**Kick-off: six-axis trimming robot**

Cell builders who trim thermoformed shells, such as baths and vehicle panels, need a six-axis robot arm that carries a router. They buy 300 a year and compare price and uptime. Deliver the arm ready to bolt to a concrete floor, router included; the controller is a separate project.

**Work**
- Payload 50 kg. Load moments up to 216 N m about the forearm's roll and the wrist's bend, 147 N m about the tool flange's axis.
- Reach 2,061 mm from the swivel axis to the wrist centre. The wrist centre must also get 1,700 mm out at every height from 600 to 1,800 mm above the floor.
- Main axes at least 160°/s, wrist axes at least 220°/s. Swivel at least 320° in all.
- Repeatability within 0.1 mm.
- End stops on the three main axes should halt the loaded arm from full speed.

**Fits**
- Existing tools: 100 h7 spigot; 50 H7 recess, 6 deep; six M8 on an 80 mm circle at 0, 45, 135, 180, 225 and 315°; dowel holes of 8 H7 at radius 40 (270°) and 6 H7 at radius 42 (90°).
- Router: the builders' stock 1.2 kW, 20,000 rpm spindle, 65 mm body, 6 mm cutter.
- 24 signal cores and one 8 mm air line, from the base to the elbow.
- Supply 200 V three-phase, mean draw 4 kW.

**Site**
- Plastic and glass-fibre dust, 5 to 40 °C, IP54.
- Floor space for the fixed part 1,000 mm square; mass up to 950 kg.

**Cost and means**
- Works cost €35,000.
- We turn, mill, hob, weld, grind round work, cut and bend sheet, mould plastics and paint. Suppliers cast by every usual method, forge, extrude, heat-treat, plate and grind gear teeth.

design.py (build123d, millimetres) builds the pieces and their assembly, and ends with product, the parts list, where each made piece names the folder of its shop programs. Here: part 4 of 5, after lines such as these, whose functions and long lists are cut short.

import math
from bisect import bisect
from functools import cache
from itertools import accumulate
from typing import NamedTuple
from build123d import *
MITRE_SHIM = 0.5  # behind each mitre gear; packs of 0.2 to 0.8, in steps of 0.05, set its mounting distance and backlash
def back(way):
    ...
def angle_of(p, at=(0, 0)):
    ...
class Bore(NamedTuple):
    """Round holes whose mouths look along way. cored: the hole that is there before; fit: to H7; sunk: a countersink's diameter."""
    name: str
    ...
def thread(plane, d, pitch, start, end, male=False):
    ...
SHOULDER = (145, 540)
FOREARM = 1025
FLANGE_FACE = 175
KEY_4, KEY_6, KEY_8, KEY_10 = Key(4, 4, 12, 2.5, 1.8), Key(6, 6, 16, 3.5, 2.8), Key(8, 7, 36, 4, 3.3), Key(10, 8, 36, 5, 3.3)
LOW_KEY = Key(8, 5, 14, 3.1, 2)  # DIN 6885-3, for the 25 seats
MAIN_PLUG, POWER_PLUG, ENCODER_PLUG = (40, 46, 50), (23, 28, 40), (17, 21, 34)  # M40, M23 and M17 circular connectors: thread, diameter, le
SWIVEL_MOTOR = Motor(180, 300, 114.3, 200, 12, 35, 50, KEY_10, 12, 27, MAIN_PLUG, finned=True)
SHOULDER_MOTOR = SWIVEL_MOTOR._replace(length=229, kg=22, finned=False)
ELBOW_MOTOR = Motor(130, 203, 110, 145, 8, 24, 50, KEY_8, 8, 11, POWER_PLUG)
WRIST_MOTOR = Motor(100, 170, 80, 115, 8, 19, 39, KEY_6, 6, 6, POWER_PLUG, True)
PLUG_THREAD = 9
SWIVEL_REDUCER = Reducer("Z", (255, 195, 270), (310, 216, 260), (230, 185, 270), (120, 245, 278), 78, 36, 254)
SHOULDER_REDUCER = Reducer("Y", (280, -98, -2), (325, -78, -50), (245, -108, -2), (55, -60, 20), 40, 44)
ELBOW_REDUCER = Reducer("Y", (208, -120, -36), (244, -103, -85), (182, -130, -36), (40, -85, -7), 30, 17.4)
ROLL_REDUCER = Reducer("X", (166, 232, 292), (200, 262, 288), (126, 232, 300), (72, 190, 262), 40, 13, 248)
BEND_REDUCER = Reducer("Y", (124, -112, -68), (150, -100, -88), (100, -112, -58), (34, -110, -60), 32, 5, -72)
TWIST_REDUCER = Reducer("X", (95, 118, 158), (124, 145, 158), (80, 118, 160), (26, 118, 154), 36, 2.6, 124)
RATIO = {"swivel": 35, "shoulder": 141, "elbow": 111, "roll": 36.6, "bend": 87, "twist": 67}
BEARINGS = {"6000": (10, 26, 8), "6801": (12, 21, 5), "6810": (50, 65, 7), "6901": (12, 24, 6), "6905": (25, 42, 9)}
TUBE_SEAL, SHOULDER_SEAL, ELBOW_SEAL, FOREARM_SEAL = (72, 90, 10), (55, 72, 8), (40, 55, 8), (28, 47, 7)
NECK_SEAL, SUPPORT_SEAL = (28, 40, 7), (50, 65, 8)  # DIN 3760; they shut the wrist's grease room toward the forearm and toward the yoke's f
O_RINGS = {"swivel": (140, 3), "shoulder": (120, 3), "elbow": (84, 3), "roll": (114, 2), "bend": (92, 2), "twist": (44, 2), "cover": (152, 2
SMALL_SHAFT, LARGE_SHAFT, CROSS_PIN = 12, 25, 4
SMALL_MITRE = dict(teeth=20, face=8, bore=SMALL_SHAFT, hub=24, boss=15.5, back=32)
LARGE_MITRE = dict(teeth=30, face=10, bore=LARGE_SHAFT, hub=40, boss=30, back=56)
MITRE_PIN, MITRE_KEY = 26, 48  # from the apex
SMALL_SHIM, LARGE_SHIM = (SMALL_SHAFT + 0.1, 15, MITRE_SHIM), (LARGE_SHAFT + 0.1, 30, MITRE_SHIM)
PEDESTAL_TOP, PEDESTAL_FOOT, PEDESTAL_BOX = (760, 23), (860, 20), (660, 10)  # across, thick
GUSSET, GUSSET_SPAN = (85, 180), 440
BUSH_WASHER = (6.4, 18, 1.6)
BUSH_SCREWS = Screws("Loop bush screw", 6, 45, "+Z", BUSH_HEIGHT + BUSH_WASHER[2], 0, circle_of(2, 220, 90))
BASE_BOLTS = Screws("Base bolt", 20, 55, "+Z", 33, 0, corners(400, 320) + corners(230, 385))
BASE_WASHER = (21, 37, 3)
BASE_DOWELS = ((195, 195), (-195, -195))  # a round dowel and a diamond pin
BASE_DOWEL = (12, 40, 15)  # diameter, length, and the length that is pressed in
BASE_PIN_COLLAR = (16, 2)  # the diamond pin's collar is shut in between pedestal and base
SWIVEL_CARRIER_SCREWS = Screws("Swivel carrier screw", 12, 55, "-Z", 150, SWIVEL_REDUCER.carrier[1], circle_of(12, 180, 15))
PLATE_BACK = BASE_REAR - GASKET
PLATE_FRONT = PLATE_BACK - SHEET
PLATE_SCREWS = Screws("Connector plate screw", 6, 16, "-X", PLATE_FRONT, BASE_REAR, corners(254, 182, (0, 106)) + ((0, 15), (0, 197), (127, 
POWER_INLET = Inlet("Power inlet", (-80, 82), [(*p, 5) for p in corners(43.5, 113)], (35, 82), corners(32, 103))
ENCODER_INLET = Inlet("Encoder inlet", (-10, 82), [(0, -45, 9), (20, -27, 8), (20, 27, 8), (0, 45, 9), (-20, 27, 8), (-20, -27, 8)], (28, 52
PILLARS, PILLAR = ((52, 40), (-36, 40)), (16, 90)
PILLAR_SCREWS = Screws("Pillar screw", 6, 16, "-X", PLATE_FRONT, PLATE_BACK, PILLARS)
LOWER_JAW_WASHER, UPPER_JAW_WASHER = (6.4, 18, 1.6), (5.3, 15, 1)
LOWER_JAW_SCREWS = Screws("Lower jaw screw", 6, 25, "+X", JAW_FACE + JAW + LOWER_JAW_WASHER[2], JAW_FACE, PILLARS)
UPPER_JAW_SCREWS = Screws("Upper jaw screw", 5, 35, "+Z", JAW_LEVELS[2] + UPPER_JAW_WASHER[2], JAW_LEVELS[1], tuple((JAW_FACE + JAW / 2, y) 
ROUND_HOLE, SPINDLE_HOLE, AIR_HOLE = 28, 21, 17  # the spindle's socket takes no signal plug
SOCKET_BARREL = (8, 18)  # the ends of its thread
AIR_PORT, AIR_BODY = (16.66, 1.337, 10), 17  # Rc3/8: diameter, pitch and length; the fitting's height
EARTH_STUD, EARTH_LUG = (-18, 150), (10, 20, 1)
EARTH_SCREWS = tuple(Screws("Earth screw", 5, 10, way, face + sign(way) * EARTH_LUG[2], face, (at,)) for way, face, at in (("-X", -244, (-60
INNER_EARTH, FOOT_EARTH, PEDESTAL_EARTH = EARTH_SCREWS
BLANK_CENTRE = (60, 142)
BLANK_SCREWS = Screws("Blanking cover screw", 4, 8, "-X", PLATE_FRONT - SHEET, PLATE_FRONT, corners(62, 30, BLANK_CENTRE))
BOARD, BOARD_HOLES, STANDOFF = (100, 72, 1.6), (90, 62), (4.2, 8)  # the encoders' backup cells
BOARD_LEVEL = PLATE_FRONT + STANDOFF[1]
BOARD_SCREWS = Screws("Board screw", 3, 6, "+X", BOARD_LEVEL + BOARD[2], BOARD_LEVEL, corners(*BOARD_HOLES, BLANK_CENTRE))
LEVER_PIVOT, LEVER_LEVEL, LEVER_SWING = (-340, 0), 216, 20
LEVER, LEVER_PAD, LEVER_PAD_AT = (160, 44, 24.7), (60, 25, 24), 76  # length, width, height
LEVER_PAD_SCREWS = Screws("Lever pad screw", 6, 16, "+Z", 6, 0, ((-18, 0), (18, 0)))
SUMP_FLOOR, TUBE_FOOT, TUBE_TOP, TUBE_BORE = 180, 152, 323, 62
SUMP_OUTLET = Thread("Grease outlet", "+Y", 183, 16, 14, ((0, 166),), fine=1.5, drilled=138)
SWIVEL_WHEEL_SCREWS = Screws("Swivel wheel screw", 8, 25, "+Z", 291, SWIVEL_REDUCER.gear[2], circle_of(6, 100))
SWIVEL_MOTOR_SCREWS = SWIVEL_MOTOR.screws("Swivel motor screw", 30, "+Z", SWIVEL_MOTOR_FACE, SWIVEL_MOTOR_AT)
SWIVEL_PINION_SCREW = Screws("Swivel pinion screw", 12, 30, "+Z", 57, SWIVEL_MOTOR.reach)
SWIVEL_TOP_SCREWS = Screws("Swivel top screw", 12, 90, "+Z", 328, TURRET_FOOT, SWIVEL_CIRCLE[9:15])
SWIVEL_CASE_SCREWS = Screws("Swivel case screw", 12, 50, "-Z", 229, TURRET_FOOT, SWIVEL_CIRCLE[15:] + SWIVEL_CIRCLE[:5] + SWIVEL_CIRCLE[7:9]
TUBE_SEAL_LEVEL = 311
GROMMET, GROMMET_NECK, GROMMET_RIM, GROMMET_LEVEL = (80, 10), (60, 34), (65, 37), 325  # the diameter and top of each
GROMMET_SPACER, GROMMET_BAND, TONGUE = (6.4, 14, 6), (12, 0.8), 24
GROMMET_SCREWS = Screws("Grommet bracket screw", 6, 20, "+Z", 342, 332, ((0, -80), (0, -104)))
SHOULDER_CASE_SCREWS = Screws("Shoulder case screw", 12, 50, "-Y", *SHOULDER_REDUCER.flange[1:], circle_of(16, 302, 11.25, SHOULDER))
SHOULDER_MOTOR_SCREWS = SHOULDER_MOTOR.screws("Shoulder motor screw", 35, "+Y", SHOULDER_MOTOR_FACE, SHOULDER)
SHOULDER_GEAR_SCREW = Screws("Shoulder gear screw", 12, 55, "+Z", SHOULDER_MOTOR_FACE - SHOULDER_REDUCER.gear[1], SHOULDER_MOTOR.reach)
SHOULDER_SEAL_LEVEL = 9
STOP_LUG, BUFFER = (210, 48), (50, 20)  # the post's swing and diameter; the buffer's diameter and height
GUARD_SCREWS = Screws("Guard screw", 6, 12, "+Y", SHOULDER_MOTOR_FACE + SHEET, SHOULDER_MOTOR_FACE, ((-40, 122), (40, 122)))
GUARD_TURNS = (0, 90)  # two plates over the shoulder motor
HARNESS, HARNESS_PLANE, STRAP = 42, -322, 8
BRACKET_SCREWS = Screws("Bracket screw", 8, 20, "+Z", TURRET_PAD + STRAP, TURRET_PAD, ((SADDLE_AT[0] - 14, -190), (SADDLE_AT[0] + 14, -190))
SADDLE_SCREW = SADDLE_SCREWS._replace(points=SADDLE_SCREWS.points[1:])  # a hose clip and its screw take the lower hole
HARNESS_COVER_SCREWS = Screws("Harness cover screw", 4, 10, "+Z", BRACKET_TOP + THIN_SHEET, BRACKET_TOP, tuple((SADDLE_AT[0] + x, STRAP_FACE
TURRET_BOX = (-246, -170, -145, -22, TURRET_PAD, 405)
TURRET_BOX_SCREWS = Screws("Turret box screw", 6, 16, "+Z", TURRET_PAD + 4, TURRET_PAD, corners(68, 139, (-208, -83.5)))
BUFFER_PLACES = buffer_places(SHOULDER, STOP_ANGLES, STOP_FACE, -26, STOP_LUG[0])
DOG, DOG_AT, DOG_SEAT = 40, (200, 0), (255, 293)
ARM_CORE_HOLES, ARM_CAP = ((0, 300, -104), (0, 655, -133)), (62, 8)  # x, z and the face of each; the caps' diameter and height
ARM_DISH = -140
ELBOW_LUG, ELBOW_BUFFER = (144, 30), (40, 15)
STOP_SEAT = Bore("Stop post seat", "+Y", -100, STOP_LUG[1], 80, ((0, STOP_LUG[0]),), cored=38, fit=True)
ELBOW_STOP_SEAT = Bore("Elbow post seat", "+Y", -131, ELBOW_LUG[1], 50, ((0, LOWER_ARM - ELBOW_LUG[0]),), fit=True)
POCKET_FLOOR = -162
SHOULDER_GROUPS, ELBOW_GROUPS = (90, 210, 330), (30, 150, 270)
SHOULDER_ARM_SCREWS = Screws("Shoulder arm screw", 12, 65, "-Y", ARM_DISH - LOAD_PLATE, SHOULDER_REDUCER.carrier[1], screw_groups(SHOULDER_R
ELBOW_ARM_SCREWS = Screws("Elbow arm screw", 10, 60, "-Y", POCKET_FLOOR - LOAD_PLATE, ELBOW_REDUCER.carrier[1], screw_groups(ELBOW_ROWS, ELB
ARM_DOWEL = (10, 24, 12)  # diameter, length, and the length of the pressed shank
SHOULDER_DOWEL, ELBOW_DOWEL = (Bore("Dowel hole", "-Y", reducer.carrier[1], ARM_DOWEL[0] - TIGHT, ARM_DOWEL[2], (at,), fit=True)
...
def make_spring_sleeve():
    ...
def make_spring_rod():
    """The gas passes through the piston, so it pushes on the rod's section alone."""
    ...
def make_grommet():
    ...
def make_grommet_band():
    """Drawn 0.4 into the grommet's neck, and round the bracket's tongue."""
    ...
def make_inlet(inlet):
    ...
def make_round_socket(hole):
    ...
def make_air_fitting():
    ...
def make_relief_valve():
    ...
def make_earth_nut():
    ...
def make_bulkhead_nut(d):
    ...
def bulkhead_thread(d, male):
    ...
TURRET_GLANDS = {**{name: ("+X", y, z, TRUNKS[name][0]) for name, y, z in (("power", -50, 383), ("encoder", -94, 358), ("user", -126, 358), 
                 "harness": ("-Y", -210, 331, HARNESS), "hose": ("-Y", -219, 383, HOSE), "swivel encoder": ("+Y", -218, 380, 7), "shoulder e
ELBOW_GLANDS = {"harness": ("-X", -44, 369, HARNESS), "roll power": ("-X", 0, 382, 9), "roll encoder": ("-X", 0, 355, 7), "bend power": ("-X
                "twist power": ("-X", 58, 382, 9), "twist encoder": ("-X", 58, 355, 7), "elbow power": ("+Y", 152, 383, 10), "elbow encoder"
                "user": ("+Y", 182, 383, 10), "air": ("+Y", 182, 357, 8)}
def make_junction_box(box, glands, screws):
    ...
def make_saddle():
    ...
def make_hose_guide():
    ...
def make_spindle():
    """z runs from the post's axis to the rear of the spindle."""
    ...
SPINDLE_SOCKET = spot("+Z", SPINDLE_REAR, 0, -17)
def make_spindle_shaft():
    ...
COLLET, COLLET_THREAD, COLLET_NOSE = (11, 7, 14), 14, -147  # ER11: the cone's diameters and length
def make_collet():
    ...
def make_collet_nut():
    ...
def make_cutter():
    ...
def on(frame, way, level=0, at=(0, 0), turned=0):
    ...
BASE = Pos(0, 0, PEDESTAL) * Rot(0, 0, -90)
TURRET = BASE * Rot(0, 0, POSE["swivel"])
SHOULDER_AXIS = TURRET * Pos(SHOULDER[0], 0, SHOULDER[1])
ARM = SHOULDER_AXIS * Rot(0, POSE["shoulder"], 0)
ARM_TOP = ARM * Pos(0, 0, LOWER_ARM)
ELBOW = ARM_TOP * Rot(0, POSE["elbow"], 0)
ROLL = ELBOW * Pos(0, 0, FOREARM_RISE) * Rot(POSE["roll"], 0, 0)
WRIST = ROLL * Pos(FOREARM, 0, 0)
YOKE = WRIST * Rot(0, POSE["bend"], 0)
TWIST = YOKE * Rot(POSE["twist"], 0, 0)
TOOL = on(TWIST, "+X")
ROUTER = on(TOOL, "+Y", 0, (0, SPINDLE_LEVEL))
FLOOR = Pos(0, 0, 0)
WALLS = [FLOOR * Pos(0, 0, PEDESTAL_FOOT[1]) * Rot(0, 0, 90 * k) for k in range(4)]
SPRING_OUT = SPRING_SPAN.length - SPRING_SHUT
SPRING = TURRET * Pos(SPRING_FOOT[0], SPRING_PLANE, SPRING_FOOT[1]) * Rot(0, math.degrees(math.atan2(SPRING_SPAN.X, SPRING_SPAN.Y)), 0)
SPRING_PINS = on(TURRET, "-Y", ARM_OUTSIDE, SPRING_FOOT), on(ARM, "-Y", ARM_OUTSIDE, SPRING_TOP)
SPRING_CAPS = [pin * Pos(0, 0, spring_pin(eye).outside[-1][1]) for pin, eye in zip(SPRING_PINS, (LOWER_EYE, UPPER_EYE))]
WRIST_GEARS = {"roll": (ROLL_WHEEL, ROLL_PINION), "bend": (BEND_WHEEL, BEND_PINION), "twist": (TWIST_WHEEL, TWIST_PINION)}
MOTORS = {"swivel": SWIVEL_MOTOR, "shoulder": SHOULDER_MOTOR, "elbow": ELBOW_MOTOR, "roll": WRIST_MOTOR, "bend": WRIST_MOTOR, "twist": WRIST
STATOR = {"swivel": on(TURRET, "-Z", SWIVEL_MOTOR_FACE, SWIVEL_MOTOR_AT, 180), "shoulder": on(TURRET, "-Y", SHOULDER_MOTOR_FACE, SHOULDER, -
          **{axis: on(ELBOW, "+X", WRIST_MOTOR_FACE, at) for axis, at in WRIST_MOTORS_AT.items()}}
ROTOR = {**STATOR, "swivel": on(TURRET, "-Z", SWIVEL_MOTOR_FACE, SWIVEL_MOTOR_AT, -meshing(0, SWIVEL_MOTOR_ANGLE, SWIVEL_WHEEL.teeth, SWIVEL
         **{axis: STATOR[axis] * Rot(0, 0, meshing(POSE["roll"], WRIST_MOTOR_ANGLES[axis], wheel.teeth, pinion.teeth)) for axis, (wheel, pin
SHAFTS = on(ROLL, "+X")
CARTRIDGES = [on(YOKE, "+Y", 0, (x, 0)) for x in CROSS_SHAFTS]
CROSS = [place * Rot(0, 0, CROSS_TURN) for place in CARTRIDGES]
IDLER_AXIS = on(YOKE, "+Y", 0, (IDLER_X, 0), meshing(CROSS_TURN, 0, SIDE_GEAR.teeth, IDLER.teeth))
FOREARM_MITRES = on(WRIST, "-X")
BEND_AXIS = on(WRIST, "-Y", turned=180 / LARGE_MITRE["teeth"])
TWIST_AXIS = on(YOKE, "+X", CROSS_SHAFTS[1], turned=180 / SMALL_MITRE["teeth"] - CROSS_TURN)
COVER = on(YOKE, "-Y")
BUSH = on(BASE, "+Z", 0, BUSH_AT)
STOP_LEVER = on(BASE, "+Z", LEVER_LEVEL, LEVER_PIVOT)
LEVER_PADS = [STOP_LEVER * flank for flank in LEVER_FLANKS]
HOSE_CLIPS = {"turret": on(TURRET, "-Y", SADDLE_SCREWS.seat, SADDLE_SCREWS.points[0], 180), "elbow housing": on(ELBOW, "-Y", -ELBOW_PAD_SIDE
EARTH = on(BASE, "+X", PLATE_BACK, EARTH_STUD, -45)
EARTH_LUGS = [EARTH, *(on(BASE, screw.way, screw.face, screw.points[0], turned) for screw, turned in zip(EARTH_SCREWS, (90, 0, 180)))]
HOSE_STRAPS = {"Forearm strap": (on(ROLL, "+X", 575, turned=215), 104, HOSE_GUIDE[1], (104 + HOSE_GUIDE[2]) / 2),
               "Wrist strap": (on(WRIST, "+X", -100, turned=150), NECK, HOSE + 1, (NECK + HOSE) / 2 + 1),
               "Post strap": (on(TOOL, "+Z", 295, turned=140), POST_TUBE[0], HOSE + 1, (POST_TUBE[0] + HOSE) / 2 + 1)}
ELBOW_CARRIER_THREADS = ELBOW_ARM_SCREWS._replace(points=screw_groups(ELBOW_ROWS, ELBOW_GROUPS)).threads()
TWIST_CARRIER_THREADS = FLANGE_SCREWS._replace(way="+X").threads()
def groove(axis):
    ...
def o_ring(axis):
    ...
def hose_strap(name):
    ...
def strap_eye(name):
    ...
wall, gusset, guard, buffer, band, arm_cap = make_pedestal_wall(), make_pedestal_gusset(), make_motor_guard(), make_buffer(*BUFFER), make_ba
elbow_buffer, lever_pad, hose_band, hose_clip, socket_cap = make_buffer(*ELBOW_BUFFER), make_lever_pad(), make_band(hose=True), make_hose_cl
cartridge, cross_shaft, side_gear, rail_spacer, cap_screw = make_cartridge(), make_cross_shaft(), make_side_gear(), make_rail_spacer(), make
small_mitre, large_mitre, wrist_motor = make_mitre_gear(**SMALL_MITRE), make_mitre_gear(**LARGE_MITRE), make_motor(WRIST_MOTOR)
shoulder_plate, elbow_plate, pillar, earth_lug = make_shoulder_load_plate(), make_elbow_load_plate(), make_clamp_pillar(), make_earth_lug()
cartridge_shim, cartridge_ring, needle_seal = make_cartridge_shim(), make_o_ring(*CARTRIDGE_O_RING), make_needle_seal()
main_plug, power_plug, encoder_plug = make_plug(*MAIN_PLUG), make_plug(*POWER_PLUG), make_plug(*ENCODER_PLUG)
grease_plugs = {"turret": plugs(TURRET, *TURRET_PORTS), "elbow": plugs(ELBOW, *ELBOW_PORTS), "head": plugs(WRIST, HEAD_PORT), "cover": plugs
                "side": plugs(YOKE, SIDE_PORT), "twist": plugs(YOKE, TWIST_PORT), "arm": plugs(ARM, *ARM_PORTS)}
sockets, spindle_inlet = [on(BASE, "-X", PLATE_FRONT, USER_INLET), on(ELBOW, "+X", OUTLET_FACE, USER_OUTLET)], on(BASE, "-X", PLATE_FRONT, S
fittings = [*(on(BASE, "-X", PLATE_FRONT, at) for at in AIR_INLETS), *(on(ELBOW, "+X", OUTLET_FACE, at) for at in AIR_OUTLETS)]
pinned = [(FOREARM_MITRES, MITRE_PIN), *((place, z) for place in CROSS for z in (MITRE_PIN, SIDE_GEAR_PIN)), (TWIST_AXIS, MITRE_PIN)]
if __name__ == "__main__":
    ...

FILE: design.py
    shimmed = [(FOREARM_MITRES, SMALL_MITRE["back"]), *((place, SIDE_GEAR_BOSS - MITRE_SHIM) for place in CROSS), (TWIST_AXIS, TWIST_COLLAR)]
    base_dowels = [on(BASE, "+Z", -BASE_DOWEL[2], at, angle_of(*BASE_DOWELS)) for at in BASE_DOWELS]
    plate_dowels = [on(ELBOW, "-X", GEAR_CASE_REAR + MOTOR_PLATE_DOWEL[2], at, -angle_of(*MOTOR_PLATE_DOWELS)) for at in MOTOR_PLATE_DOWELS]
    tube_bearings = [SHAFTS * Pos(0, 0, z) for z in (TUBE_REAR_BEARING, FOREARM + TUBE_FRONT_BEARING)]
    rear_mouth, mitre_bearing = on(ROLL, "+X", TUBE_ENDS[0]), on(ROLL, "+X", MITRE_BEARING)
    cross_bearings = [place * Pos(0, 0, z) for place in CARTRIDGES for z in CARTRIDGE_BEARINGS]
    support_bearing, idler_bearing = on(WRIST, "+Y", SUPPORT_BEARING), IDLER_AXIS * Pos(0, 0, IDLER.face[0])
    assembly = Compound(children=[
        FLOOR * make_pedestal_foot(),  # Pedestal foot
        *[place * wall for place in WALLS],  # Pedestal wall
        *[place * Pos(x, PEDESTAL_BOX[0] / 2, 0) * gusset for place in WALLS for x in (-GUSSET_SPAN / 2, GUSSET_SPAN / 2)],  # Pedestal gusset
        BASE * make_pedestal_top(),  # Pedestal top
        base_dowels[0] * make_pin(*BASE_DOWEL[:2]),  # Base dowel
        base_dowels[1] * make_diamond_pin(*BASE_DOWEL, BASE_PIN_COLLAR),  # Base diamond pin
        BUSH * make_loop_bush(),  # Loop bush
        *[on(BUSH, "-Z", BUSH_SCREWS.seat, at) * make_ring(*BUSH_WASHER) for at in BUSH_SCREWS.points],  # Loop bush washer
        *BUSH_SCREWS.copies(BUSH),  # Loop bush screw
        BASE * make_base(),  # Base
        *[on(BASE, "-Z", BASE_BOLTS.seat, at) * make_ring(*BASE_WASHER) for at in BASE_BOLTS.points],  # Base washer
        *BASE_BOLTS.copies(BASE),  # Base bolt
        BASE * make_cable_tube(),  # Cable tube
        on(BASE, "+Z", TUBE_FOOT) * make_tube_mouth(),  # Tube mouth
        on(BASE, SUMP_OUTLET.way, SUMP_OUTLET.mouth, SUMP_OUTLET.points[0]) * make_grub(SUMP_OUTLET.d, 10),  # Drain plug
        BASE * make_connector_gasket(),  # Connector gasket
        BASE * make_connector_plate(),  # Connector plate
        *PLATE_SCREWS.copies(BASE),  # Connector plate screw
        BASE * make_inlet(POWER_INLET),  # Power inlet
        *POWER_INLET.screws.copies(BASE),  # Power inlet screw
        BASE * make_inlet(ENCODER_INLET),  # Encoder inlet
        *ENCODER_INLET.screws.copies(BASE),  # Encoder inlet screw
        *[place * make_round_socket(ROUND_HOLE) for place in sockets],  # Round socket
        *[place * socket_cap for place in sockets],  # Socket cap
        spindle_inlet * make_round_socket(SPINDLE_HOLE),  # Spindle inlet
        spindle_inlet * make_bulkhead_nut(SPINDLE_HOLE),  # Spindle inlet nut
        *[on(BASE, "+X", PLATE_BACK, at) * pillar for at in PILLARS],  # Clamp pillar
        *PILLAR_SCREWS.copies(BASE),  # Pillar screw
        BASE * make_lower_jaw(),  # Lower jaw
        BASE * make_upper_jaw(),  # Upper jaw
        *[on(BASE, "-X", LOWER_JAW_SCREWS.seat, at) * make_ring(*LOWER_JAW_WASHER) for at in LOWER_JAW_SCREWS.points],  # Lower jaw washer
        *[on(BASE, "-Z", UPPER_JAW_SCREWS.seat, at) * make_ring(*UPPER_JAW_WASHER) for at in UPPER_JAW_SCREWS.points],  # Upper jaw washer
        *LOWER_JAW_SCREWS.copies(BASE),  # Lower jaw screw
        *UPPER_JAW_SCREWS.copies(BASE),  # Upper jaw screw
        *[place * make_bulkhead_nut(ROUND_HOLE) for place in sockets],  # Socket nut
        *[place * make_air_fitting() for place in fittings],  # Air fitting
        *[place * make_bulkhead_nut(AIR_HOLE) for place in fittings],  # Air fitting nut
        *[place * Pos(0, 0, AIR_BODY) * make_grub(AIR_PORT[0], AIR_PORT[2]) for place in fittings],  # Air plug
        on(BASE, "+X", PLATE_FRONT, EARTH_STUD) * make_ring(0, 5, 16),  # Earth stud
        *[place * earth_lug for place in EARTH_LUGS],  # Earth lug
        *[copy for screw in EARTH_SCREWS for copy in screw.copies(BASE)],  # Earth screw
        EARTH * Pos(0, 0, EARTH_LUG[2]) * make_earth_nut(),  # Earth nut
        BASE * make_blanking_cover(),  # Blanking cover
        *BLANK_SCREWS.copies(BASE),  # Blanking cover screw
        *[on(BASE, "+X", PLATE_FRONT, at) * make_ring(3, *STANDOFF) for at in BOARD_SCREWS.points],  # Standoff
        on(BASE, "+X", BOARD_LEVEL, BLANK_CENTRE) * make_backup_board(),  # Backup board
        *BOARD_SCREWS.copies(BASE),  # Board screw
        STOP_LEVER * make_stop_lever(),  # Stop lever
        on(BASE, "+Z", 0, LEVER_PIVOT) * make_lever_pin(),  # Lever pin
        *[place * lever_pad for place in LEVER_PADS],  # Lever pad
        *LEVER_PAD_SCREWS.copies(*LEVER_PADS),  # Lever pad screw
        BASE * make_reducer_carrier(SWIVEL_REDUCER, groove("swivel"), SWIVEL_CARRIER_SCREWS.threads()),  # Swivel carrier
        TURRET * make_reducer_case(SWIVEL_REDUCER, (0, 0), SWIVEL_CASE_SCREWS.sinks(13), SWIVEL_CASE_SCREWS.holes(), SWIVEL_TOP_SCREWS.threads()),  # Swivel case
        TURRET * make_reducer_gear(SWIVEL_REDUCER, SWIVEL_REDUCER.hollow, SWIVEL_WHEEL_SCREWS.threads()),  # Swivel input gear
        o_ring("swivel"),  # Swivel O-ring
        *SWIVEL_CARRIER_SCREWS.copies(BASE),  # Swivel carrier screw
        TURRET * make_swivel_wheel(),  # Swivel wheel
        *SWIVEL_WHEEL_SCREWS.copies(TURRET),  # Swivel wheel screw
        TURRET * make_turret(),  # Turret
        *SWIVEL_TOP_SCREWS.copies(TURRET),  # Swivel top screw
        *SWIVEL_CASE_SCREWS.copies(TURRET),  # Swivel case screw
        on(TURRET, "+Z", 0, DOG_AT) * make_stop_dog(),  # Stop dog
        on(TURRET, "+Z", GROMMET_LEVEL) * make_grommet(),  # Cable grommet
        TURRET * make_grommet_bracket(),  # Grommet bracket
        *[on(TURRET, "+Z", GROMMET_SCREWS.face, at) * make_ring(*GROMMET_SPACER) for at in GROMMET_SCREWS.points],  # Grommet bracket spacer
        *GROMMET_SCREWS.copies(TURRET),  # Grommet bracket screw
        on(TURRET, "+Z", GROMMET_LEVEL + GROMMET_NECK[1]) * make_grommet_band(),  # Grommet band
        on(TURRET, "-Z", TUBE_SEAL_LEVEL + TUBE_SEAL[2]) * make_lip_seal(*TUBE_SEAL),  # Tube seal
        STATOR["swivel"] * make_motor(SWIVEL_MOTOR),  # Swivel motor
        ROTOR["swivel"] * make_rotor(SWIVEL_MOTOR),  # Swivel rotor
        ROTOR["swivel"] * make_swivel_pinion(),  # Swivel pinion
        on(ROTOR["swivel"], "-Z", SWIVEL_PINION_SCREW.seat) * make_ring(*SWIVEL_WASHER),  # Swivel pinion washer
        *SWIVEL_PINION_SCREW.copies(ROTOR["swivel"]),  # Swivel pinion screw
        *SWIVEL_MOTOR_SCREWS.copies(TURRET),  # Swivel motor screw
        *[ROTOR[axis] * motor_key(MOTORS[axis]) * make_key(KEY_10) for axis in ("swivel", "shoulder")],  # Key 10
        TURRET * make_reducer_case(SHOULDER_REDUCER, SHOULDER, SHOULDER_CASE_SCREWS.holes()),  # Shoulder case
        ARM * make_reducer_carrier(SHOULDER_REDUCER, groove("shoulder"), SHOULDER_ARM_SCREWS.threads(), SHOULDER_DOWEL),  # Shoulder carrier
        ROTOR["shoulder"] * make_input_gear(SHOULDER_REDUCER, SHOULDER_MOTOR, SHOULDER_GEAR_SCREW),  # Shoulder input gear
        o_ring("shoulder"),  # Shoulder O-ring
        *SHOULDER_CASE_SCREWS.copies(TURRET),  # Shoulder case screw
        on(TURRET, "-Y", SHOULDER_SEAL_LEVEL + SHOULDER_SEAL[2], SHOULDER) * make_lip_seal(*SHOULDER_SEAL),  # Shoulder seal
        STATOR["shoulder"] * make_motor(SHOULDER_MOTOR),  # Shoulder motor
        ROTOR["shoulder"] * make_rotor(SHOULDER_MOTOR),  # Shoulder rotor
        *SHOULDER_GEAR_SCREW.copies(ROTOR["shoulder"]),  # Shoulder gear screw
        *SHOULDER_MOTOR_SCREWS.copies(TURRET),  # Shoulder motor screw
        *[SHOULDER_AXIS * Rot(0, angle, 0) * guard for angle in GUARD_TURNS],  # Motor guard
        *GUARD_SCREWS.copies(*(SHOULDER_AXIS * Rot(0, angle, 0) for angle in GUARD_TURNS)),  # Guard screw
        *[TURRET * place * buffer for place in BUFFER_PLACES],  # Buffer
        TURRET * make_junction_box(TURRET_BOX, TURRET_GLANDS, TURRET_BOX_SCREWS),  # Turret box
        *TURRET_BOX_SCREWS.copies(TURRET),  # Turret box screw
        TURRET * make_harness_bracket(),  # Harness bracket
        *BRACKET_SCREWS.copies(TURRET),  # Bracket screw
        TURRET * make_saddle(),  # Saddle
        *SADDLE_SCREW.copies(TURRET),  # Saddle screw
        TURRET * make_harness_cover(),  # Harness cover
        *HARNESS_COVER_SCREWS.copies(TURRET),  # Harness cover screw
        ARM * make_lower_arm(),  # Lower arm
        *[on(ARM, "-Y", ARM_DISH, turned=group) * shoulder_plate for group in SHOULDER_GROUPS],  # Shoulder load plate
        *[on(ARM_TOP, "-Y", POCKET_FLOOR, turned=group) * elbow_plate for group in ELBOW_GROUPS],  # Elbow load plate
        *[on(frame, hole.way, hole.mouth + hole.depth, hole.points[0], angle_of(hole.points[0])) * make_diamond_pin(*ARM_DOWEL) for frame, hole in ((ARM, SHOULDER_DOWEL), (ARM_TOP, ELBOW_DOWEL))],  # Arm dowel
        *SHOULDER_ARM_SCREWS.copies(ARM),  # Shoulder arm screw
        *ELBOW_ARM_SCREWS.copies(ARM),  # Elbow arm screw
        on(ARM, "+Y", 0, STOP_SEAT.points[0]) * make_stop_post(),  # Stop post
        on(ARM, "+Y", 0, ELBOW_STOP_SEAT.points[0]) * make_elbow_post(),  # Elbow post
        *[on(ARM, "+Y", face - ARM_CAP[1], (x, z)) * arm_cap for x, z, face in ARM_CORE_HOLES],  # Arm cap
        *[on(ARM, "+Y", 0, at) * rail_spacer for at in RAIL_SCREWS.points],  # Rail spacer
        ARM * make_harness_rail(),  # Harness rail
        *RAIL_SCREWS.copies(ARM),  # Rail screw
        *[ARM * Pos(RAIL_X, HARNESS_PLANE, z) * band for z in BAND_LEVELS],  # Harness band
        *[ARM * Pos(RAIL_X, HARNESS_PLANE, z) * hose_band for z in HOSE_BAND_LEVELS],  # Hose band
        SPRING_PINS[0] * make_lower_spring_pin(),  # Lower spring pin
        SPRING_PINS[1] * make_upper_spring_pin(),  # Upper spring pin
        SPRING_CAPS[0] * make_lower_spring_cap(),  # Lower spring cap
        SPRING_CAPS[1] * make_upper_spring_cap(),  # Upper spring cap
        *[place * Pos(0, 0, CAP_THICKNESS) * cap_screw for place in SPRING_CAPS],  # Cap screw
        SPRING * make_spring_tube(),  # Balancer tube
        SPRING * Pos(0, 0, SPRING_OUT) * make_spring_sleeve(),  # Balancer sleeve
        SPRING * Pos(0, 0, SPRING_OUT) * make_spring_rod(),  # Balancer rod
        ELBOW * make_elbow_housing(),  # Elbow housing
        on(ELBOW, RELIEF_PORT.way, RELIEF_PORT.mouth, RELIEF_PORT.points[0]) * make_relief_valve(),  # Relief valve
        *[ELBOW * place * elbow_buffer for place in ELBOW_BUFFER_PLACES],  # Elbow buffer
        *[place * hose_clip for place in HOSE_CLIPS.values()],  # Hose clip
        *HOSE_CLIP_SCREW.copies(*HOSE_CLIPS.values()),  # Hose clip screw
        ELBOW * make_reducer_case(ELBOW_REDUCER, (0, 0), ELBOW_CASE_SCREWS.holes()),  # Elbow case
        ARM_TOP * make_reducer_carrier(ELBOW_REDUCER, groove("elbow"), ELBOW_CARRIER_THREADS, ELBOW_DOWEL),  # Elbow carrier
        ROTOR["elbow"] * make_input_gear(ELBOW_REDUCER, ELBOW_MOTOR, ELBOW_GEAR_SCREW),  # Elbow input gear
        o_ring("elbow"),  # Elbow O-ring
        *ELBOW_CASE_SCREWS.copies(ELBOW),  # Elbow case screw
        on(ELBOW, "-Y", ELBOW_SEAL_LEVEL + ELBOW_SEAL[2]) * make_lip_seal(*ELBOW_SEAL),  # Elbow seal
        STATOR["elbow"] * make_motor(ELBOW_MOTOR),  # Elbow motor
        ROTOR["elbow"] * make_rotor(ELBOW_MOTOR),  # Elbow rotor
        ROTOR["elbow"] * motor_key(ELBOW_MOTOR) * make_key(KEY_8),  # Key 8
        *ELBOW_GEAR_SCREW.copies(ROTOR["elbow"]),  # Elbow gear screw
        *ELBOW_MOTOR_SCREWS.copies(ELBOW),  # Elbow motor screw

        ELBOW * make_junction_box(ELBOW_BOX, ELBOW_GLANDS, ELBOW_BOX_SCREWS),  # Elbow box
        *ELBOW_BOX_SCREWS.copies(ELBOW),  # Elbow box screw
        ELBOW * make_outlet_bracket(),  # Outlet bracket
        *OUTLET_SCREWS.copies(ELBOW),  # Outlet bracket screw
        ELBOW * make_motor_plate(),  # Motor plate
        plate_dowels[0] * make_pin(*MOTOR_PLATE_DOWEL[:2]),  # Motor plate dowel
        plate_dowels[1] * make_diamond_pin(*MOTOR_PLATE_DOWEL, PIN_COLLAR),  # Motor plate diamond pin
        *MOTOR_PLATE_SCREWS.copies(ELBOW),  # Motor plate screw
        *[STATOR[axis] * wrist_motor for axis in WRIST_GEARS],  # Wrist motor
        *[ROTOR[axis] * make_rotor(WRIST_MOTOR) for axis in WRIST_GEARS],  # Wrist rotor
        *WRIST_MOTOR_SCREWS.copies(ELBOW),  # Wrist motor screw
        *[ROTOR[axis] * motor_key(WRIST_MOTOR) * make_key(KEY_6) for axis in WRIST_GEARS],  # Key 6
        *[SHAFTS * key_place(LOW_KEY, LARGE_SHAFT, z) * make_key(LOW_KEY) for z in TUBE_KEYS],  # Low key
        BEND_AXIS * key_place(LOW_KEY, LARGE_SHAFT, MITRE_KEY) * make_key(LOW_KEY),  # Low key
        *[place * key_place(KEY_4, SMALL_SHAFT, z) * make_key(KEY_4) for place, z in ((SHAFTS, TWIST_KEY), (BEND_AXIS, BEND_INPUT_KEY), (TWIST_AXIS, TWIST_INPUT_KEY))],  # Key 4
        ROTOR["roll"] * make_roll_pinion(),  # Roll pinion
        ROTOR["bend"] * make_bend_pinion(),  # Bend pinion
        ROTOR["twist"] * make_twist_pinion(),  # Twist pinion
        *[on(ROTOR[axis], "-Z", screw.seat) * make_ring(*PINION_WASHER) for axis, screw in PINION_SCREWS.items()],  # Pinion washer
        *PINION_SCREWS["roll"].copies(ROTOR["roll"]),  # Roll pinion screw
        *PINION_SCREWS["bend"].copies(ROTOR["bend"]),  # Bend pinion screw
        *PINION_SCREWS["twist"].copies(ROTOR["twist"]),  # Twist pinion screw
        ELBOW * make_reducer_case(ROLL_REDUCER, ROLL_AXIS, ROLL_CASE_SCREWS.holes()),  # Roll case
        ROLL * make_reducer_carrier(ROLL_REDUCER, groove("roll"), FOREARM_SCREWS.sinks(9), FOREARM_SCREWS.holes()),  # Roll carrier
        SHAFTS * make_reducer_gear(ROLL_REDUCER, ROLL_REDUCER.hollow, ROLL_WHEEL_SCREWS.threads()),  # Roll input gear
        o_ring("roll"),  # Roll O-ring
        *ROLL_CASE_SCREWS.copies(ELBOW),  # Roll case screw
        SHAFTS * make_roll_wheel(),  # Roll wheel
        *ROLL_WHEEL_SCREWS.copies(SHAFTS),  # Roll wheel screw
        ROLL * make_forearm(),  # Forearm
        *FOREARM_SCREWS.copies(ROLL),  # Forearm screw
        on(ROLL, "-X", FOREARM_SEAL_LEVEL) * make_lip_seal(*FOREARM_SEAL),  # Forearm seal
        SHAFTS * make_bend_tube(),  # Bend tube
        SHAFTS * make_rear_bend_tube(),  # Rear bend tube
        SHAFTS * make_bend_wheel(),  # Bend wheel
        on(SHAFTS, "+Z", BEND_HUB[1]) * make_ring(*WHEEL_SPACER),  # Wheel spacer
        *[place * bearing_ring("6905", False) for place in tube_bearings],  # Tube bearing inner
        *[place * bearing_ring("6905", True) for place in tube_bearings],  # Tube bearing outer
        rear_mouth * make_ring(NEEDLE_BEARING[0] + 0.04, *NEEDLE_BEARING[1:]),  # Needle bearing
        *[place * needle_seal for place in (on(rear_mouth, "-Z", NEEDLE_SEAT[1]), on(ROLL, "+X", FRONT_NEEDLE_SEAL))],  # Needle seal
        on(ROLL, "+X", STEADY_SEAT) * make_ring(STEADY_BEARING[0] + 0.04, *STEADY_BEARING[1:]),  # Steady bearing
        ROLL * make_twist_shaft(),  # Twist shaft
        SHAFTS * make_twist_wheel(),  # Twist wheel
        SHAFTS * Pos(0, 0, TWIST_WHEEL.face[1]) * make_ring(*SHIM),  # Shim pack
        SHAFTS * Pos(0, 0, TWIST_WHEEL.face[1] + SHIM[2]) * make_ring(*REAR_THRUST_WASHER),  # Rear thrust washer
        mitre_bearing * bearing_ring("6801", False),  # Mitre bearing inner
        mitre_bearing * bearing_ring("6801", True),  # Mitre bearing outer
        *[place * Pos(0, 0, z) * make_ring(*SMALL_SHIM) for place, z in shimmed],  # Small shim
        *[place * Pos(0, 0, LARGE_MITRE["back"]) * make_ring(*LARGE_SHIM) for place in (FOREARM_MITRES, BEND_AXIS)],  # Large shim
        *[on(place, back(screw.way), screw.seat) * make_ring(*END_WASHER) for place, screw in ((ROLL, TWIST_END_SCREW), (BEND_AXIS, BEND_INPUT_SCREW), (TWIST_AXIS, TWIST_INPUT_SCREW))],  # End washer
        *TWIST_END_SCREW.copies(ROLL),  # Twist shaft screw
        WRIST * make_wrist_head(),  # Wrist head
        *HEAD_SCREWS.copies(WRIST),  # Wrist head screw
        on(WRIST, "+X", WINDOW_LEVEL) * make_sealing_cap(*WINDOW_CAP),  # Window cap
        on(WRIST, "+X", TUBE_FRONT_BEARING - NECK_SEAL[2]) * make_lip_seal(*NECK_SEAL),  # Neck seal
        on(WRIST, "-Y", HEAD_SIDES[1]) * make_lip_seal(*SUPPORT_SEAL),  # Support seal
        *[place * large_mitre for place in (FOREARM_MITRES, BEND_AXIS)],  # Large mitre gear
        *[on(place, "-Y", -LARGE_SHAFT / 2 - 6, MITRE_THREAD.points[0]) * make_grub(6, 6) for place in (FOREARM_MITRES, BEND_AXIS)],  # Set screw
        *[place * small_mitre for place in (FOREARM_MITRES, *CROSS, TWIST_AXIS)],  # Small mitre gear
        *[on(place, "+X", -12, (0, z)) * make_pin(CROSS_PIN, 24) for place, z in pinned],  # Cross pin
        support_bearing * bearing_ring("6810", False),  # Support bearing inner
        support_bearing * bearing_ring("6810", True),  # Support bearing outer
        YOKE * make_yoke(),  # Yoke
        YOKE * make_reducer_case(BEND_REDUCER, (0, 0), BEND_CASE_SCREWS.holes()),  # Bend case
        WRIST * make_reducer_carrier(BEND_REDUCER, groove("bend"), BEND_CARRIER_SCREWS.sinks(7), BEND_CARRIER_SCREWS.holes()),  # Bend carrier
        BEND_AXIS * Rot(180, 0, 0) * make_reducer_gear(BEND_REDUCER, SMALL_SHAFT),  # Bend input gear
        o_ring("bend"),  # Bend O-ring
        BEND_AXIS * make_bend_input_shaft(),  # Bend input shaft
        *BEND_INPUT_SCREW.copies(BEND_AXIS),  # Bend input screw
        *BEND_CARRIER_SCREWS.copies(WRIST),  # Bend carrier screw
        *BEND_CASE_SCREWS.copies(YOKE),  # Bend case screw
        o_ring("cover"),  # Cover O-ring
        COVER * make_round_cover(),  # Round cover
        *ROUND_COVER_SCREWS.copies(COVER),  # Round cover screw
        *[place * cartridge for place in CARTRIDGES],  # Cartridge
        *[place * cartridge_shim for place in CARTRIDGES],  # Cartridge shim
        *[place * Pos(0, 0, z) * cartridge_ring for place in CARTRIDGES for z in CARTRIDGE_GROOVES],  # Cartridge O-ring
        *CARTRIDGE_SCREWS.copies(*CARTRIDGES),  # Cartridge screw
        *[place * bearing_ring("6901", False) for place in cross_bearings],  # Cross bearing inner
        *[place * bearing_ring("6901", True) for place in cross_bearings],  # Cross bearing outer
        *[place * cross_shaft for place in CROSS],  # Cross shaft
        *[place * side_gear for place in CROSS],  # Side gear
        IDLER_AXIS * make_idler_pin(),  # Idler pin
        IDLER_AXIS * make_idler(),  # Idler
        idler_bearing * bearing_ring("6000", False),  # Idler bearing inner
        idler_bearing * bearing_ring("6000", True),  # Idler bearing outer
        IDLER_AXIS * Pos(0, 0, IDLER.face[0] + BEARINGS["6000"][2]) * make_ring(*IDLER_SPACER),  # Idler spacer
        YOKE * make_side_gasket(),  # Side gasket
        YOKE * make_side_cover(),  # Side cover
        *SIDE_COVER_SCREWS.copies(YOKE),  # Side cover screw
        YOKE * make_reducer_case(TWIST_REDUCER, (0, 0), TWIST_CASE_SCREWS.holes()),  # Twist case
        TWIST * make_reducer_carrier(TWIST_REDUCER, groove("twist"), TWIST_CARRIER_THREADS, Bore("Pilot", "+X", TWIST_REDUCER.carrier[2], TWIST_REDUCER.hollow, 5, fit=True)),  # Twist carrier
        TWIST_AXIS * Pos(0, 0, -CROSS_SHAFTS[1]) * make_reducer_gear(TWIST_REDUCER, SMALL_SHAFT),  # Twist input gear
        TWIST_AXIS * make_twist_input_shaft(),  # Twist input shaft
        *TWIST_INPUT_SCREW.copies(TWIST_AXIS),  # Twist input screw
        *TWIST_CASE_SCREWS.copies(YOKE),  # Twist case screw
        *[plug for row in grease_plugs.values() for plug in row],  # Grease plug
        o_ring("twist"),  # Twist O-ring
        TOOL * make_tool_flange(),  # Tool flange
        *FLANGE_SCREWS.copies(TOOL),  # Flange screw
        on(TOOL, "+Z", FLANGE_FACE - 10, TOOL_DOWEL.points[0]) * make_pin(8, 40),  # Tool dowel
        on(TOOL, "+Z", FLANGE_VENT.mouth) * make_grub(6, 5),  # Vent screw
        TOOL * make_tool_plate(),  # Tool plate
        TOOL * make_post_flange(),  # Post flange
        TOOL * make_post_tube(),  # Post tube
        TOOL * make_post_foot(),  # Post foot
        *TOOL_SCREWS.copies(TOOL),  # Tool screw
        *POST_FLANGE_SCREWS.copies(TOOL),  # Post flange screw
        *[on(TOOL, "+Z", CLAMP_DOWELS.mouth - 10, at) * make_pin(CLAMP_DOWELS.d, 20) for at in CLAMP_DOWELS.points],  # Clamp dowel
        TOOL * make_spindle_clamp(),  # Spindle clamp
        *POST_SCREWS.copies(TOOL),  # Post screw
        *CLAMP_SCREWS.copies(TOOL),  # Clamp screw
        ROUTER * make_spindle(),  # Spindle
        ROUTER * make_spindle_shaft(),  # Spindle shaft
        ROUTER * make_collet(),  # Collet
        ROUTER * make_collet_nut(),  # Collet nut
        ROUTER * make_cutter(),  # Cutter
        hose_strap("Forearm strap"),  # Forearm strap
        strap_eye("Forearm strap") * make_hose_guide(),  # Hose guide
        hose_strap("Wrist strap"),  # Wrist strap
        hose_strap("Post strap"),  # Post strap
        *[STATOR[axis] * motor.sockets()[0].location * main_plug for axis, motor in MOTORS.items() if motor.plug == MAIN_PLUG],  # Main power plug
        *[STATOR[axis] * motor.sockets()[0].location * power_plug for axis, motor in MOTORS.items() if motor.plug == POWER_PLUG],  # Power plug
        ROUTER * SPINDLE_SOCKET.location * power_plug,  # Power plug
        *[STATOR[axis] * motor.sockets()[1].location * encoder_plug for axis, motor in MOTORS.items()],  # Encoder plug
    ])

    BLUE, BROWN, BLACK = "#1f56a8 paint", "#4a2c24 paint", "#1b1c1e paint"
    S235, C45, ALLOY_STEEL, A356, AL6061 = "mild steel S235", "steel C45", "alloy steel 42CrMo4", "aluminium A356", "aluminium 6061-T6"
    MADE = [
        (S235, BROWN, "Pedestal foot", "Pedestal wall", "Pedestal gusset", "Pedestal top"),
        ("cast iron", BLUE, "Base"),
        ("ductile iron", BLUE, "Turret"),
        (A356, BLUE, "Lower arm", "Elbow housing", "Forearm", "Wrist head", "Yoke"),
        (AL6061, BLUE, "Motor plate", "Round cover", "Side cover"),
        (AL6061, "aluminium", "Tool plate", "Spindle clamp"),
        (S235, BLUE, "Connector plate", "Blanking cover", "Motor guard", "Outlet bracket", "Harness bracket", "Rail spacer", "Lower spring cap", "Upper spring cap"),
        (S235, BLACK, "Harness cover"),
        ("structural steel S355", BLUE, "Harness rail"),
        (S235, "zinc steel", "Post flange", "Post tube", "Post foot", "Clamp pillar", "Grommet bracket"),
        ("wear steel 450 HB", "blackened steel", "Shoulder load plate", "Elbow load plate"),
        ("steel DC01", "steel", "Cartridge shim"),
        ("acetal (POM)", "black plastic", "Lower jaw", "Upper jaw", "Tube mouth", "Loop bush"),
        (ALLOY_STEEL, "blackened steel", "Stop lever", "Lever pin", "Stop dog", "Stop post", "Elbow post"),
        (C45, "blackened steel", "Lower spring pin", "Upper spring pin", "Tool flange"),
        (C45, "steel", "Cable tube", "Bend tube", "Rear bend tube", "Cartridge", "Cross shaft", "Idler pin", "Bend input shaft", "Twist input shaft"),
        ("bearing steel 100Cr6", "steel", "Twist shaft"),
        (ALLOY_STEEL, "blackened steel", "Side gear", "Idler", *(f"{axis} {gear}" for axis in ("Swivel", "Roll", "Bend", "Twist") for gear in ("wheel", "pinion"))),
        ("rubber NBR", "black rubber", "Connector gasket", "Side gasket"),
        ("FR4", "green plastic", "Backup board"),
    ]
    SCREWS = [
        BASE_BOLTS, SWIVEL_CARRIER_SCREWS, PLATE_SCREWS, POWER_INLET.screws, ENCODER_INLET.screws, BLANK_SCREWS, BOARD_SCREWS, SWIVEL_WHEEL_SCREWS, SWIVEL_MOTOR_SCREWS, SWIVEL_PINION_SCREW,
        SWIVEL_TOP_SCREWS, SWIVEL_CASE_SCREWS, SHOULDER_CASE_SCREWS, SHOULDER_MOTOR_SCREWS, SHOULDER_GEAR_SCREW, GUARD_SCREWS, BRACKET_SCREWS, SADDLE_SCREW, TURRET_BOX_SCREWS,
        SHOULDER_ARM_SCREWS, ELBOW_ARM_SCREWS, RAIL_SCREWS, ELBOW_CASE_SCREWS, ELBOW_MOTOR_SCREWS, ELBOW_GEAR_SCREW, ROLL_CASE_SCREWS, MOTOR_PLATE_SCREWS, WRIST_MOTOR_SCREWS, ELBOW_BOX_SCREWS,
        OUTLET_SCREWS, ROLL_WHEEL_SCREWS, *PINION_SCREWS.values(), TWIST_END_SCREW, FOREARM_SCREWS, HEAD_SCREWS, BEND_CARRIER_SCREWS, CARTRIDGE_SCREWS, BEND_INPUT_SCREW, TWIST_INPUT_SCREW,
        BEND_CASE_SCREWS, ROUND_COVER_SCREWS, SIDE_COVER_SCREWS, TWIST_CASE_SCREWS, FLANGE_SCREWS, TOOL_SCREWS, POST_SCREWS, CLAMP_SCREWS, POST_FLANGE_SCREWS,
        LEVER_PAD_SCREWS, HOSE_CLIP_SCREW, PILLAR_SCREWS, LOWER_JAW_SCREWS, UPPER_JAW_SCREWS, GROMMET_SCREWS, HARNESS_COVER_SCREWS, INNER_EARTH, BUSH_SCREWS,
    ]
    COUNT = {**{screws.name: len(screws.points) for screws in SCREWS}, "Guard screw": 4, "Cartridge screw": 8, "Pedestal gusset": 8, "Base washer": 8, "Standoff": 4,
             "Lever pad": 2, "Lever pad screw": 4, "Elbow buffer": 2, "Hose band": 3, "Clamp dowel": 2, "Main power plug": 2, "Lower jaw washer": 2, "Upper jaw washer": 4,
             "Shoulder load plate": 3, "Elbow load plate": 3, "Arm dowel": 2, "Clamp pillar": 2, "Grommet bracket spacer": 2, "Needle seal": 2, "Cartridge shim": 2, "Cartridge O-ring": 4,
             "Motor guard": 2, "Buffer": 2, "Arm cap": 2, "Rail spacer": 2, "Harness band": 4, "Wrist motor": 3, "Cartridge": 2, "Cross bearing outer": 4, "Loop bush washer": 2}
    REDUCERS = {"swivel": SWIVEL_REDUCER, "shoulder": SHOULDER_REDUCER, "elbow": ELBOW_REDUCER, "roll": ROLL_REDUCER, "bend": BEND_REDUCER, "twist": TWIST_REDUCER}
    # At the joint: rated and peak N m (the lesser of motor x ratio x efficiency and the reducer's rating), degrees a second.
    RATINGS = {"swivel": (1960, 4900, 180), "shoulder": (2800, 7800, 178), "elbow": (1078, 2695, 178), "roll": (265, 660, 250), "bend": (268, 670, 250), "twist": (150, 300, 360)}
    MOTOR_NAMES = {"Swivel": (SWIVEL_MOTOR, "3.7 kW 23.5 Nm high-inertia"), "Shoulder": (SHOULDER_MOTOR, "3.7 kW 23.5 Nm"), "Elbow": (ELBOW_MOTOR, "2 kW 12.7 Nm"), "Wrist": (WRIST_MOTOR, "0.9 kW 4.3 Nm")}

    def bought(name, grams, finish="steel", material="steel", threads=()):
        return {"bought": name, "grams": round(grams, 2 * (grams < 1)), "finish": finish, "material": material, **({"threads": list(threads)} if threads else {})}

    def rubber(name, grams):
        return bought(name, grams, "black rubber", "rubber NBR")

    def size(numbers):
        return "x".join(f"{n:g}" for n in numbers)

    pieces = {name: {"folder": name.lower().replace(" ", "_"), "material": material, "finish": finish} for material, finish, *names in MADE for name in names}
    pieces |= {screws.name: {"bought": f"ISO4762 M{screws.d}x{screws.length}", "finish": "blackened steel"} for screws in SCREWS}
    TAPPED = {"Swivel carrier": SWIVEL_CARRIER_SCREWS.threads(), "Swivel case": SWIVEL_TOP_SCREWS.threads(), "Swivel input gear": SWIVEL_WHEEL_SCREWS.threads(),
              "Shoulder carrier": SHOULDER_ARM_SCREWS.threads(), "Elbow carrier": ELBOW_CARRIER_THREADS, "Roll input gear": ROLL_WHEEL_SCREWS.threads(), "Twist carrier": TWIST_CARRIER_THREADS}

    for axis, reducer in REDUCERS.items():
        # The loaded forearm tilts the roll's bearing with 760 N m at rest and 2,000 N m at the elbow's peak: 11 and 29 kN on its rollers, a static safety of 3.4.
        bearings = "crossed roller output bearing, races ground in case and carrier on a 146 circle, C 66 kN, C0 100 kN" if axis == "roll" else "output bearings"
        for part, share, finish in (("case", 0.39, BLUE), ("carrier", 0.58, "steel"), ("input gear", 0.03, "steel")):
            name = f"{axis.capitalize()} {part}"
            pieces[name] = bought(f"cycloidal reducer {RATIO[axis]}:1, {reducer.flange[0]} flange, with seal and {bearings}", 1000 * reducer.kg * share, finish, threads=TAPPED[name].listed() if name in TAPPED else ())
    for name, (motor, rating) in MOTOR_NAMES.items():
        unit = f"AC servo motor 200 V {rating}, 4500 rpm at most, with 24 V brake, absolute encoder and oil seal"
        pieces[name + " motor"] = bought(unit, 750 * motor.kg, BLACK, threads=[thread(plane, plug[0], 1, 0, PLUG_THREAD, True) for plane, plug in zip(motor.sockets(), (motor.plug, ENCODER_PLUG))])
        pieces[name + " rotor"] = bought(unit, 250 * motor.kg, threads=shaft_thread(motor).listed())
    # Each small bearing has one pressed ring, which takes 7 to 13 um of its C3 clearance; the tube's front one has two, which take 21 um of its C4.
    for side in ("inner", "outer"):
        pieces |= {f"Cross bearing {side}": bought("ball bearing 6901 C3 12x24x6", 5), f"Idler bearing {side}": bought("ball bearing 6000 C3 10x26x8", 9), f"Mitre bearing {side}": bought("ball bearing 6801 C3 12x21x5", 3),
                   f"Tube bearing {side}": bought("ball bearing 6905 C4 25x42x9", 21), f"Support bearing {side}": bought("ball bearing 6810 C3 50x65x7", 26)}
    pieces |= {f"{axis.capitalize()} O-ring": {"bought": "ORING " + size(sizes)} for axis, sizes in O_RINGS.items()}
    pieces |= {f"Key {key.w}": bought("parallel key DIN 6885 A " + size(key[:3]), key.w * key.h * key.length / 140) for key in (KEY_4, KEY_6, KEY_8, KEY_10)}
    pieces |= {name: {**bought(f"hook-and-loop hose strap 20 x {round(4 * d + 80, -1)}", 8, "#f0b81a plastic", "fabric")} for name, (_, d, *_) in HOSE_STRAPS.items()}
    pieces |= {f"Balancer {part}": bought(f"gas spring 4 kN, {SPRING_STROKE} stroke, {SPRING_ROD} rod, with dust sleeve and bushed eyes", grams, BLUE) for part, grams in (("tube", 6800), ("sleeve", 1000), ("rod", 2600))}
    pieces |= {
        "Base dowel": {"bought": "ISO2338 " + size(BASE_DOWEL[:2])}, "Clamp dowel": {"bought": "ISO2338 6x20"}, "Motor plate dowel": {"bought": "ISO2338 " + size(MOTOR_PLATE_DOWEL[:2])}, "Tool dowel": {"bought": "ISO2338 8x40"}, "Vent screw": {"bought": "ISO4026 M6x5"},
        "Cross pin": {"bought": "ISO2338 4x24"}, "Base washer": {"bought": "ISO7089 M20"}, "Standoff": {"bought": "STANDOFF M3x8"}, "Set screw": {"bought": "ISO4026 M6x6"},
        "Cap screw": {"bought": f"ISO10642 M8x{CAP_SCREW}", "finish": BLUE},
        "Swivel pinion washer": bought("shaft end washer " + size(SWIVEL_WASHER), 30), "Pinion washer": bought("shaft end washer " + size(PINION_WASHER), 14),
        "End washer": bought("shaft end washer " + size(END_WASHER), 3), "Needle seal": rubber("needle bearing lip seal G " + size(NEEDLE_SEAL), 1),
        "Needle bearing": bought("drawn cup needle bearing HK1210", 5), "Steady bearing": bought("drawn cup needle bearing HK1214-2RS, sealed and greased for life", 8),
        **{name: bought("FKM shaft lip seal " + size(sizes), grams, "black rubber", "rubber FKM")
           for name, sizes, grams in (("Shoulder seal", SHOULDER_SEAL, 22), ("Elbow seal", ELBOW_SEAL, 14), ("Forearm seal", FOREARM_SEAL, 13), ("Neck seal", NECK_SEAL, 9))},
        "Relief valve": bought("gearbox pressure relief valve M10x1, 0.3 bar", 12, "brass", "brass", [thread(Plane.XY, 10, 1, 0, -8, True)]),
        "Small shim": bought("precision shim rings 12x15x0.5", 0.25), "Large shim": bought("precision shim rings 25x30x0.5", 0.8), "Cartridge O-ring": {"bought": "ORING " + size(CARTRIDGE_O_RING)},
        "Base diamond pin": bought(f"hardened diamond locating pin {size(BASE_DOWEL[:2])} with collar, m6 shank", 30),
        "Arm dowel": bought(f"hardened diamond locating pin {size(ARM_DOWEL[:2])}, m6 shank", 12),
        "Motor plate diamond pin": bought(f"hardened diamond locating pin {size(MOTOR_PLATE_DOWEL[:2])} with collar, m6 shank", 7),
        "Hose guide": bought("flared hose guide ring, 26 bore", 12, "black plastic", "PA6"),
        "Lower jaw washer": bought("large washer ISO 7093, " + size(LOWER_JAW_WASHER), 3, "zinc steel"), "Upper jaw washer": bought("large washer ISO 7093, " + size(UPPER_JAW_WASHER), 1, "zinc steel"),
        "Loop bush washer": bought("large washer ISO 7093, " + size(BUSH_WASHER), 3, "zinc steel"),
        "Grommet band": bought("worm-drive band clamp DIN 3017, 50 to 70, 12 wide", 25), "Grommet bracket spacer": bought("spacer sleeve " + size(GROMMET_SPACER), 6, "zinc steel"),
        "Idler spacer": bought("spacer sleeve " + size(IDLER_SPACER), 4), "Wheel spacer": bought("bearing spacer ring 25x30x2", 3), "Shim pack": bought("shim rings DIN 988 12x18x1", 1),
        "Low key": bought("parallel key DIN 6885-3 A " + size(LOW_KEY[:3]), 4), "Rear thrust washer": bought("bronze thrust washer 12x32x2", 12, "bronze", "phosphor bronze"),
        "Tube seal": rubber("shaft lip seal " + size(TUBE_SEAL), 35), "Support seal": rubber("shaft lip seal with dust lip " + size(SUPPORT_SEAL), 19),
        "Arm cap": rubber("sealing end cap " + size(ARM_CAP), 25), "Window cap": rubber("sealing end cap " + size(WINDOW_CAP), 14),
        **{name: bought(f"polyurethane buffer {size(sizes)}, 95 Shore A, with M8 stud", grams, "black rubber", "TPU", [thread(Plane.XY, 8, 1.25, 0, -12, True)])
           for name, sizes, grams in (("Buffer", BUFFER, 80), ("Elbow buffer", ELBOW_BUFFER, 45))},
        "Lever pad": bought(f"polyurethane buffer block {size(LEVER_PAD)}, 95 Shore A, on a steel plate", 90, "black rubber", "TPU"),
        "Cable grommet": rubber(f"split multi-cable grommet IP65 {size(GROMMET)} with a {GROMMET_NECK[0]} clamping neck, seven ways", 120),
        "Grease plug": bought("taper plug DIN 906 M10x1", 3, "zinc steel", threads=[thread(Plane.XY, 10, 1, 0, -8, True)]),
        "Drain plug": bought("taper plug DIN 906 M16x1.5", 11, "zinc steel", threads=[thread(Plane.XY, 16, 1.5, 0, -10, True)]),
        "Small mitre gear": bought("hardened and ground Zerol mitre gear, module 2, 20 teeth, bore 12", 75),
        "Large mitre gear": bought("hardened and ground Zerol mitre gear, module 2, 30 teeth, bore 25, keyway 8", 250, threads=MITRE_THREAD.listed()),
        "Power inlet": bought("heavy-duty modular 200 V supply connector, size 16 B, 8 poles of 40 A, 20 of 16 A and two frame earths, keyed", 260, "aluminium", "aluminium"),
        "Encoder inlet": bought("heavy-duty panel connector, 40 signal poles, keyed", 150, "aluminium", "aluminium"),
        "Round socket": bought("circular panel signal connector, 24 poles, keyed, M27", 60, "aluminium", "aluminium", [*bulkhead_thread(ROUND_HOLE, True), thread(Plane.XY, ROUND_HOLE + 2, 1, *SOCKET_BARREL, True)]),
        "Socket cap": bought("screw cap for a circular connector, M30x1", 15, "aluminium", "aluminium", [thread(Plane.XY, ROUND_HOLE + 2, 1, *SOCKET_BARREL)]),
        "Spindle inlet": bought("M23 panel power connector, 3 poles and leading earth, 20 A 630 V, keyed", 50, "aluminium", "zinc", bulkhead_thread(SPINDLE_HOLE, True)),
        "Spindle inlet nut": bought("connector lock nut M20x1.5", 10, "zinc steel", threads=bulkhead_thread(SPINDLE_HOLE, False)),
        "Socket nut": bought("connector lock nut M27x1.5", 12, "zinc steel", threads=bulkhead_thread(ROUND_HOLE, False)),
        "Air fitting": bought("bulkhead air fitting Rc3/8 for 8 mm tube, M16", 40, "brass", "brass", [*bulkhead_thread(AIR_HOLE, True), thread(Plane.XY, *AIR_PORT[:2], AIR_BODY, 4)]),
        "Air plug": bought("taper plug DIN 906 R3/8", 12, "brass", "brass", [thread(Plane.XY, *AIR_PORT[:2], 0, -AIR_PORT[2], True)]),
        "Earth stud": {"bought": "STUD M5x16"}, "Earth nut": {"bought": "ISO4032 M5"}, "Earth lug": bought("toothed earth ring terminal M5, 6 mm2", 2, "zinc steel", "copper"),
        "Air fitting nut": bought("bulkhead lock nut M16x1.5", 9, "brass", "brass", bulkhead_thread(AIR_HOLE, False)),
        "Main power plug": bought("M40 motor power connector, 6 poles, 70 A, keyed", 220, "aluminium", "zinc", [thread(Plane.XY, MAIN_PLUG[0], 1, 0, PLUG_THREAD + 1)]),
        "Power plug": bought("M23 motor power connector, 6 poles, 50 A peak, keyed", 70, "aluminium", "zinc", [thread(Plane.XY, POWER_PLUG[0], 1, 0, PLUG_THREAD + 1)]),
        "Encoder plug": bought("M17 encoder connector, 8 poles, keyed", 35, "aluminium", "zinc", [thread(Plane.XY, ENCODER_PLUG[0], 1, 0, PLUG_THREAD + 1)]),
        "Turret box": bought("die-cast junction box IP65 with plug-in terminals, earth bar and 9 glands", 1300, BLACK, "aluminium"),
        "Elbow box": bought("low die-cast junction box IP65 with plug-in terminals, earth bar and 11 glands", 1000, BLUE, "aluminium"),
        "Saddle": bought("pipe saddle clip DIN 1597, 42", 75, "zinc steel"), "Harness band": {**bought("cable tie 12 x 220", 3, "black plastic", "PA6"), "flexible": True},
        "Hose band": {**bought("cable tie 12 x 280", 4, "black plastic", "PA6"), "flexible": True},
        "Hose clip": bought("lined P-clip DIN 3016, 20", 15, "zinc steel"),
        "Spindle": bought("air-cooled router spindle motor 220 V 1.2 kW 20000 rpm, 65 body, ER11 nose", 2400, BLACK, threads=[thread(SPINDLE_SOCKET, POWER_PLUG[0], 1, 0, PLUG_THREAD, True)]),
        "Spindle shaft": bought("air-cooled router spindle motor 220 V 1.2 kW 20000 rpm, 65 body, ER11 nose", 800, threads=[thread(Plane.XY, COLLET_THREAD, 0.75, COLLET_NOSE, COLLET_NOSE + 10, True)]),
        "Collet": bought("spring collet clamp ER11, 6", 5, material="spring steel"),
        "Collet nut": bought("collet nut ER11 A", 12, "blackened steel", threads=[thread(Plane.XY, COLLET_THREAD, 0.75, COLLET_NOSE + 7, COLLET_NOSE - 4)]),
        "Cutter": bought("solid carbide router bit 6 x 62, two flutes", 20, material="tungsten carbide"),
    }

    def copies(*names):
        """Copies by their own names, or all the copies of a piece."""
        return [copy for name in names for copy in ([f"{name}-{k + 1}" for k in range(COUNT.get(name, 1))] if name in pieces else [name])]

    def numbered(name, *numbers):
        return [f"{name}-{k}" for k in numbers]

    def greased(*places):
        """The grease plugs in those places."""
        owners = [place for place, row in grease_plugs.items() for _ in row]
        return tuple(f"Grease plug-{k}" for k, place in enumerate(owners, 1) if place in places)

    POWER_PLUGS = dict(zip((*MOTORS, "spindle"), copies("Main power plug") + numbered("Power plug", 1, 2, 3, 4, 5)))
    bodies = {
        "base": copies("Base"),
        "stop lever": copies("Stop lever", "Lever pad", "Lever pad screw"),
